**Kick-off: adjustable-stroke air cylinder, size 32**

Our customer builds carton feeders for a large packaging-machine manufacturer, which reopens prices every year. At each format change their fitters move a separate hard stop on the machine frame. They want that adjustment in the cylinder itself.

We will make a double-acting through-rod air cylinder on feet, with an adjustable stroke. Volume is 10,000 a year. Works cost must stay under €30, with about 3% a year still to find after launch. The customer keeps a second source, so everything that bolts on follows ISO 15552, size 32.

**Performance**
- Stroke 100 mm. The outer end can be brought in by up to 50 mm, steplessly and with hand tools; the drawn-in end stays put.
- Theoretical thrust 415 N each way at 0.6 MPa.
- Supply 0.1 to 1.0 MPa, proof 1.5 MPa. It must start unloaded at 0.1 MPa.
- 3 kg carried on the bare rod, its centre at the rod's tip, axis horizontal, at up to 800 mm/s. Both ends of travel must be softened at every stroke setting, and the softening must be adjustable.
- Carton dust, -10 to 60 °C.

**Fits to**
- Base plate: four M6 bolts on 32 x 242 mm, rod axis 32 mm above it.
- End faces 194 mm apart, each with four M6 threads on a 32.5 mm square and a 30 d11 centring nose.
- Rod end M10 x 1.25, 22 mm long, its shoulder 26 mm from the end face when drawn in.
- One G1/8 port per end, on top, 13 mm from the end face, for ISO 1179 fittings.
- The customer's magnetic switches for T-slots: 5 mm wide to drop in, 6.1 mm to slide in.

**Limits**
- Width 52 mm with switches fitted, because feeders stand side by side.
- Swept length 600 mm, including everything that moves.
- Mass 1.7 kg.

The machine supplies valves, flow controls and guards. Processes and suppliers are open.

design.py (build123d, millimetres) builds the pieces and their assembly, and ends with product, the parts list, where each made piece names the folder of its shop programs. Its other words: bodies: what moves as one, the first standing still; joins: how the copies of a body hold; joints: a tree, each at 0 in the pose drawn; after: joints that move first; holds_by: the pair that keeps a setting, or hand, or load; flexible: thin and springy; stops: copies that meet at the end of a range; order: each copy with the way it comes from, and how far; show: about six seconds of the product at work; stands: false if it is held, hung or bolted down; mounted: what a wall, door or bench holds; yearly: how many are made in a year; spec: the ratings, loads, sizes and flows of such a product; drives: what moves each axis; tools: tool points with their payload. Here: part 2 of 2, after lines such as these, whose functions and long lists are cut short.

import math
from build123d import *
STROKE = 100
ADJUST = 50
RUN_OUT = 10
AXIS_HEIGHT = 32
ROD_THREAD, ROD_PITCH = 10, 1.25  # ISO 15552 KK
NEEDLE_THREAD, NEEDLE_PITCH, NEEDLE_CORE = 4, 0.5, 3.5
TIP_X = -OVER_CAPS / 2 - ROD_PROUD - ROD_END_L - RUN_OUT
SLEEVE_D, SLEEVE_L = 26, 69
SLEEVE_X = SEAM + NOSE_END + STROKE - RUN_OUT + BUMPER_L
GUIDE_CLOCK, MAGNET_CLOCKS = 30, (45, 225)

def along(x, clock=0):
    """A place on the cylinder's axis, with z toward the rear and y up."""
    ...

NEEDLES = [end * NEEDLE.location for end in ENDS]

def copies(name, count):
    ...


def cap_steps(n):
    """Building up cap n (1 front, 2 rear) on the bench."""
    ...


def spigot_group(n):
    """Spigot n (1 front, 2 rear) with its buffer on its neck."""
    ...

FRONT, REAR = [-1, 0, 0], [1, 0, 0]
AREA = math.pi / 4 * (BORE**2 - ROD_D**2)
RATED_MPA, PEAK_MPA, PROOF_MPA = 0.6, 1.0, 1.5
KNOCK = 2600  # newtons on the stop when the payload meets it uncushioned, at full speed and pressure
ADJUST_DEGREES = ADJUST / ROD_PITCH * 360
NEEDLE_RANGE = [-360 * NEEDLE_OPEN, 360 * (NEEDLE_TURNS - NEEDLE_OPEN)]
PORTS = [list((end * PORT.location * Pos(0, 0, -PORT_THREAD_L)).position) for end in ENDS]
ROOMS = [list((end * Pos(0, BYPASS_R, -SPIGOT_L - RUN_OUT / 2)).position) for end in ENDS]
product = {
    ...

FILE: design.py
    # Nothing keys the round piston: the rod is free to spin as it slides, and the seals' friction keeps it where it is turned
    "joints": [
        {"name": "stroke", "type": "turn-slide", "on": "frame", "moves": "rod", "at": [0, 0, AXIS_HEIGHT], "axis": FRONT,
         "range": {"slide": [-RUN_OUT, STROKE - RUN_OUT]}},  # with the stop right out; screwing it in takes as much off the outer end
        {"name": "stop", "type": "screw", "on": "rod", "moves": "sleeve", "at": [SLEEVE_X + SLEEVE_L, 0, AXIS_HEIGHT], "axis": FRONT,
         "pitch": ROD_PITCH, "range": [0, ADJUST_DEGREES], "holds_by": ["Lock nut-1", "Stop sleeve-1"]},
        {"name": "lock", "type": "screw", "on": "rod", "moves": "lock nut", "at": [SLEEVE_X + SLEEVE_L, 0, AXIS_HEIGHT], "axis": FRONT,
         "pitch": ROD_PITCH, "range": [0, ADJUST_DEGREES], "after": {"stop": ADJUST_DEGREES}, "holds_by": ["Lock nut-1", "Stop sleeve-1"]},
        *[{"name": f"{end} cushion", "type": "screw", "on": "frame", "moves": f"{end} needle", "at": list(at.position), "axis": [0, 0, 1],
           "pitch": NEEDLE_PITCH, "range": NEEDLE_RANGE, "holds_by": [f"Needle O-ring-{n}", f"Needle retainer-{n}"]}
          for n, end, at in zip((1, 2), ("front", "rear"), NEEDLES)],
    ],
    # The bumper closes on the rear nose with the full thrust: the host machine must guard that gap
    "stops": [
        {"joint": "stroke.slide", "at": -RUN_OUT, "between": ["Buffer-2", "End cap-2"]},
        {"joint": "stroke.slide", "at": STROKE - RUN_OUT, "between": ["Bumper-1", "End cap-2"]},
        {"joint": "stop", "at": ADJUST_DEGREES, "between": ["Stop sleeve-1", "Rear rod-1"]},
        *[{"joint": f"{end} cushion", "at": at, "between": [f"Cushion needle-{n}", f"{other}-{n}"]} for n, end in ((1, "front"), (2, "rear"))
          for at, other in zip(NEEDLE_RANGE, ("End cap", "Needle retainer"))],
    ],
    # Supply: filtered air at 0.1 to 1.0 MPa from the host machine's 5/2 valve, to the two G1/8 ports. There are no electrics.
    "drives": [{"joint": "stroke.slide", "by": ["Barrel-1", "Piston-1"], "rated": round(AREA * RATED_MPA), "peak": round(AREA * PEAK_MPA), "speed": 800}],
    # The payload is what may hang on the bare rod; a guided load takes the full thrust
    "tools": [{"on": "Front rod-1", "at": [TIP_X, 0, AXIS_HEIGHT], "payload_kg": 3}],
    "order": [
        {"put": ["Barrel-1"]},
        {"group": "rod", "steps": [
            {"put": ["Front rod-1"]},
            spigot_group(1),
            {"put": ["@spigot 1"], "from": REAR, "travel": 80},
            {"group": "piston", "steps": [
                {"put": ["Piston-1"]},
                {"put": ["Piston O-ring-1"], "from": FRONT, "travel": 8},
                *[{"put": [half], "from": list(along(0, clock).x_axis.direction), "travel": 20} for half, clock in zip(copies("Magnet half", 2), MAGNET_CLOCKS)],
                {"put": ["Piston seal-1"], "from": FRONT, "travel": 10},
                {"put": ["Guide ring-1"], "from": REAR, "travel": 12}]},
            {"put": ["@piston"], "from": REAR, "travel": 50},
            spigot_group(2),
            {"put": ["@spigot 2"], "from": REAR, "travel": 25},
            {"put": ["Rear rod-1"], "from": REAR, "travel": 35}]},
        {"put": ["@rod"], "from": REAR, "travel": 235},
        {"group": "front cap", "steps": cap_steps(1)},
        {"put": ["@front cap"], "from": FRONT, "travel": 100},
        {"group": "rear cap", "steps": cap_steps(2)},
        {"put": ["@rear cap"], "from": REAR, "travel": 230},
        {"put": copies("Cap screw", 8)[:4], "from": FRONT, "travel": 45},
        {"put": copies("Cap screw", 8)[4:], "from": REAR, "travel": 45},
        {"group": "stop", "steps": [{"put": ["Stop sleeve-1"]}, {"put": ["Bumper-1"], "from": FRONT, "travel": 10}]},
        {"put": ["@stop"], "from": REAR, "travel": 90},
        {"put": ["Lock nut-1"], "from": REAR, "travel": 10},
        {"put": ["Foot-1"], "from": FRONT, "travel": 25},
        {"put": ["Foot screw-1", "Foot screw-2"], "from": FRONT, "travel": 20},
        {"put": ["Foot-2"], "from": REAR, "travel": 25},
        {"put": ["Foot screw-3", "Foot screw-4"], "from": REAR, "travel": 20},
        {"put": ["Rod nut-1"], "from": FRONT, "travel": 25},
        {"put": ["Thread protector-1"], "from": FRONT, "travel": 18},
        {"put": copies("Port plug", 2), "from": [0, 0, 1], "travel": 10},
    ],
    "show": [
        {"move": {"stroke.slide": STROKE - RUN_OUT}, "seconds": 1},
        {"move": {"stroke.slide": -RUN_OUT}, "seconds": 1},
        {"move": {"stop": ADJUST_DEGREES, "rear cushion": -360, "front cushion": -360}, "seconds": 1.5},
        {"move": {"lock": ADJUST_DEGREES}, "seconds": 1},
        {"move": {"stroke.slide": STROKE - RUN_OUT - ADJUST}, "seconds": 0.8},
        {"move": {"stroke.slide": -RUN_OUT}, "seconds": 0.8},
    ],
    "stands": False,
    "mounted": copies("Foot", 2),
    "spec": {
        "grams": 1450,
        "mates": [[cap, "G1/8"] for cap in copies("End cap", 2)] + [["Front rod-1", "M10x1.25"]],
        "work": [{"drive": "stroke.slide", "by": "fluid", "out": "stroke.slide", "travel": STROKE, "newtons": round(0.9 * AREA * RATED_MPA), "rated": round(AREA * RATED_MPA)}],
        "loads": [
            {"on": "Front rod-1", "newtons": round(AREA * PEAK_MPA), "way": REAR, "at": [TIP_X, 0, AXIS_HEIGHT]},
            {"on": "Stop sleeve-1", "newtons": KNOCK, "way": REAR, "at": [SLEEVE_X, 0, AXIS_HEIGHT]},
            {"in": "Barrel-1", "bar": 10 * PROOF_MPA}],
        # Each port fills its side of the barrel; near the end of the stroke that side empties past its needle only
        "flows": [
            *[{"of": "air", "bar": 10 * PEAK_MPA, "in": port, "out": room, "open": {"stroke.slide": STROKE / 2 - RUN_OUT}, "bore": 3}
              for port, room in zip(PORTS, ROOMS)],
            *[{"of": "air", "bar": 10 * PEAK_MPA, "in": room, "out": port, "open": {"stroke.slide": at, f"{end} cushion": NEEDLE_RANGE[1]},
               "shut": {"stroke.slide": at, f"{end} cushion": NEEDLE_RANGE[0]}}
              for end, at, port, room in zip(("front", "rear"), (STROKE - 2 * RUN_OUT, 0), PORTS, ROOMS)]],
    },
}
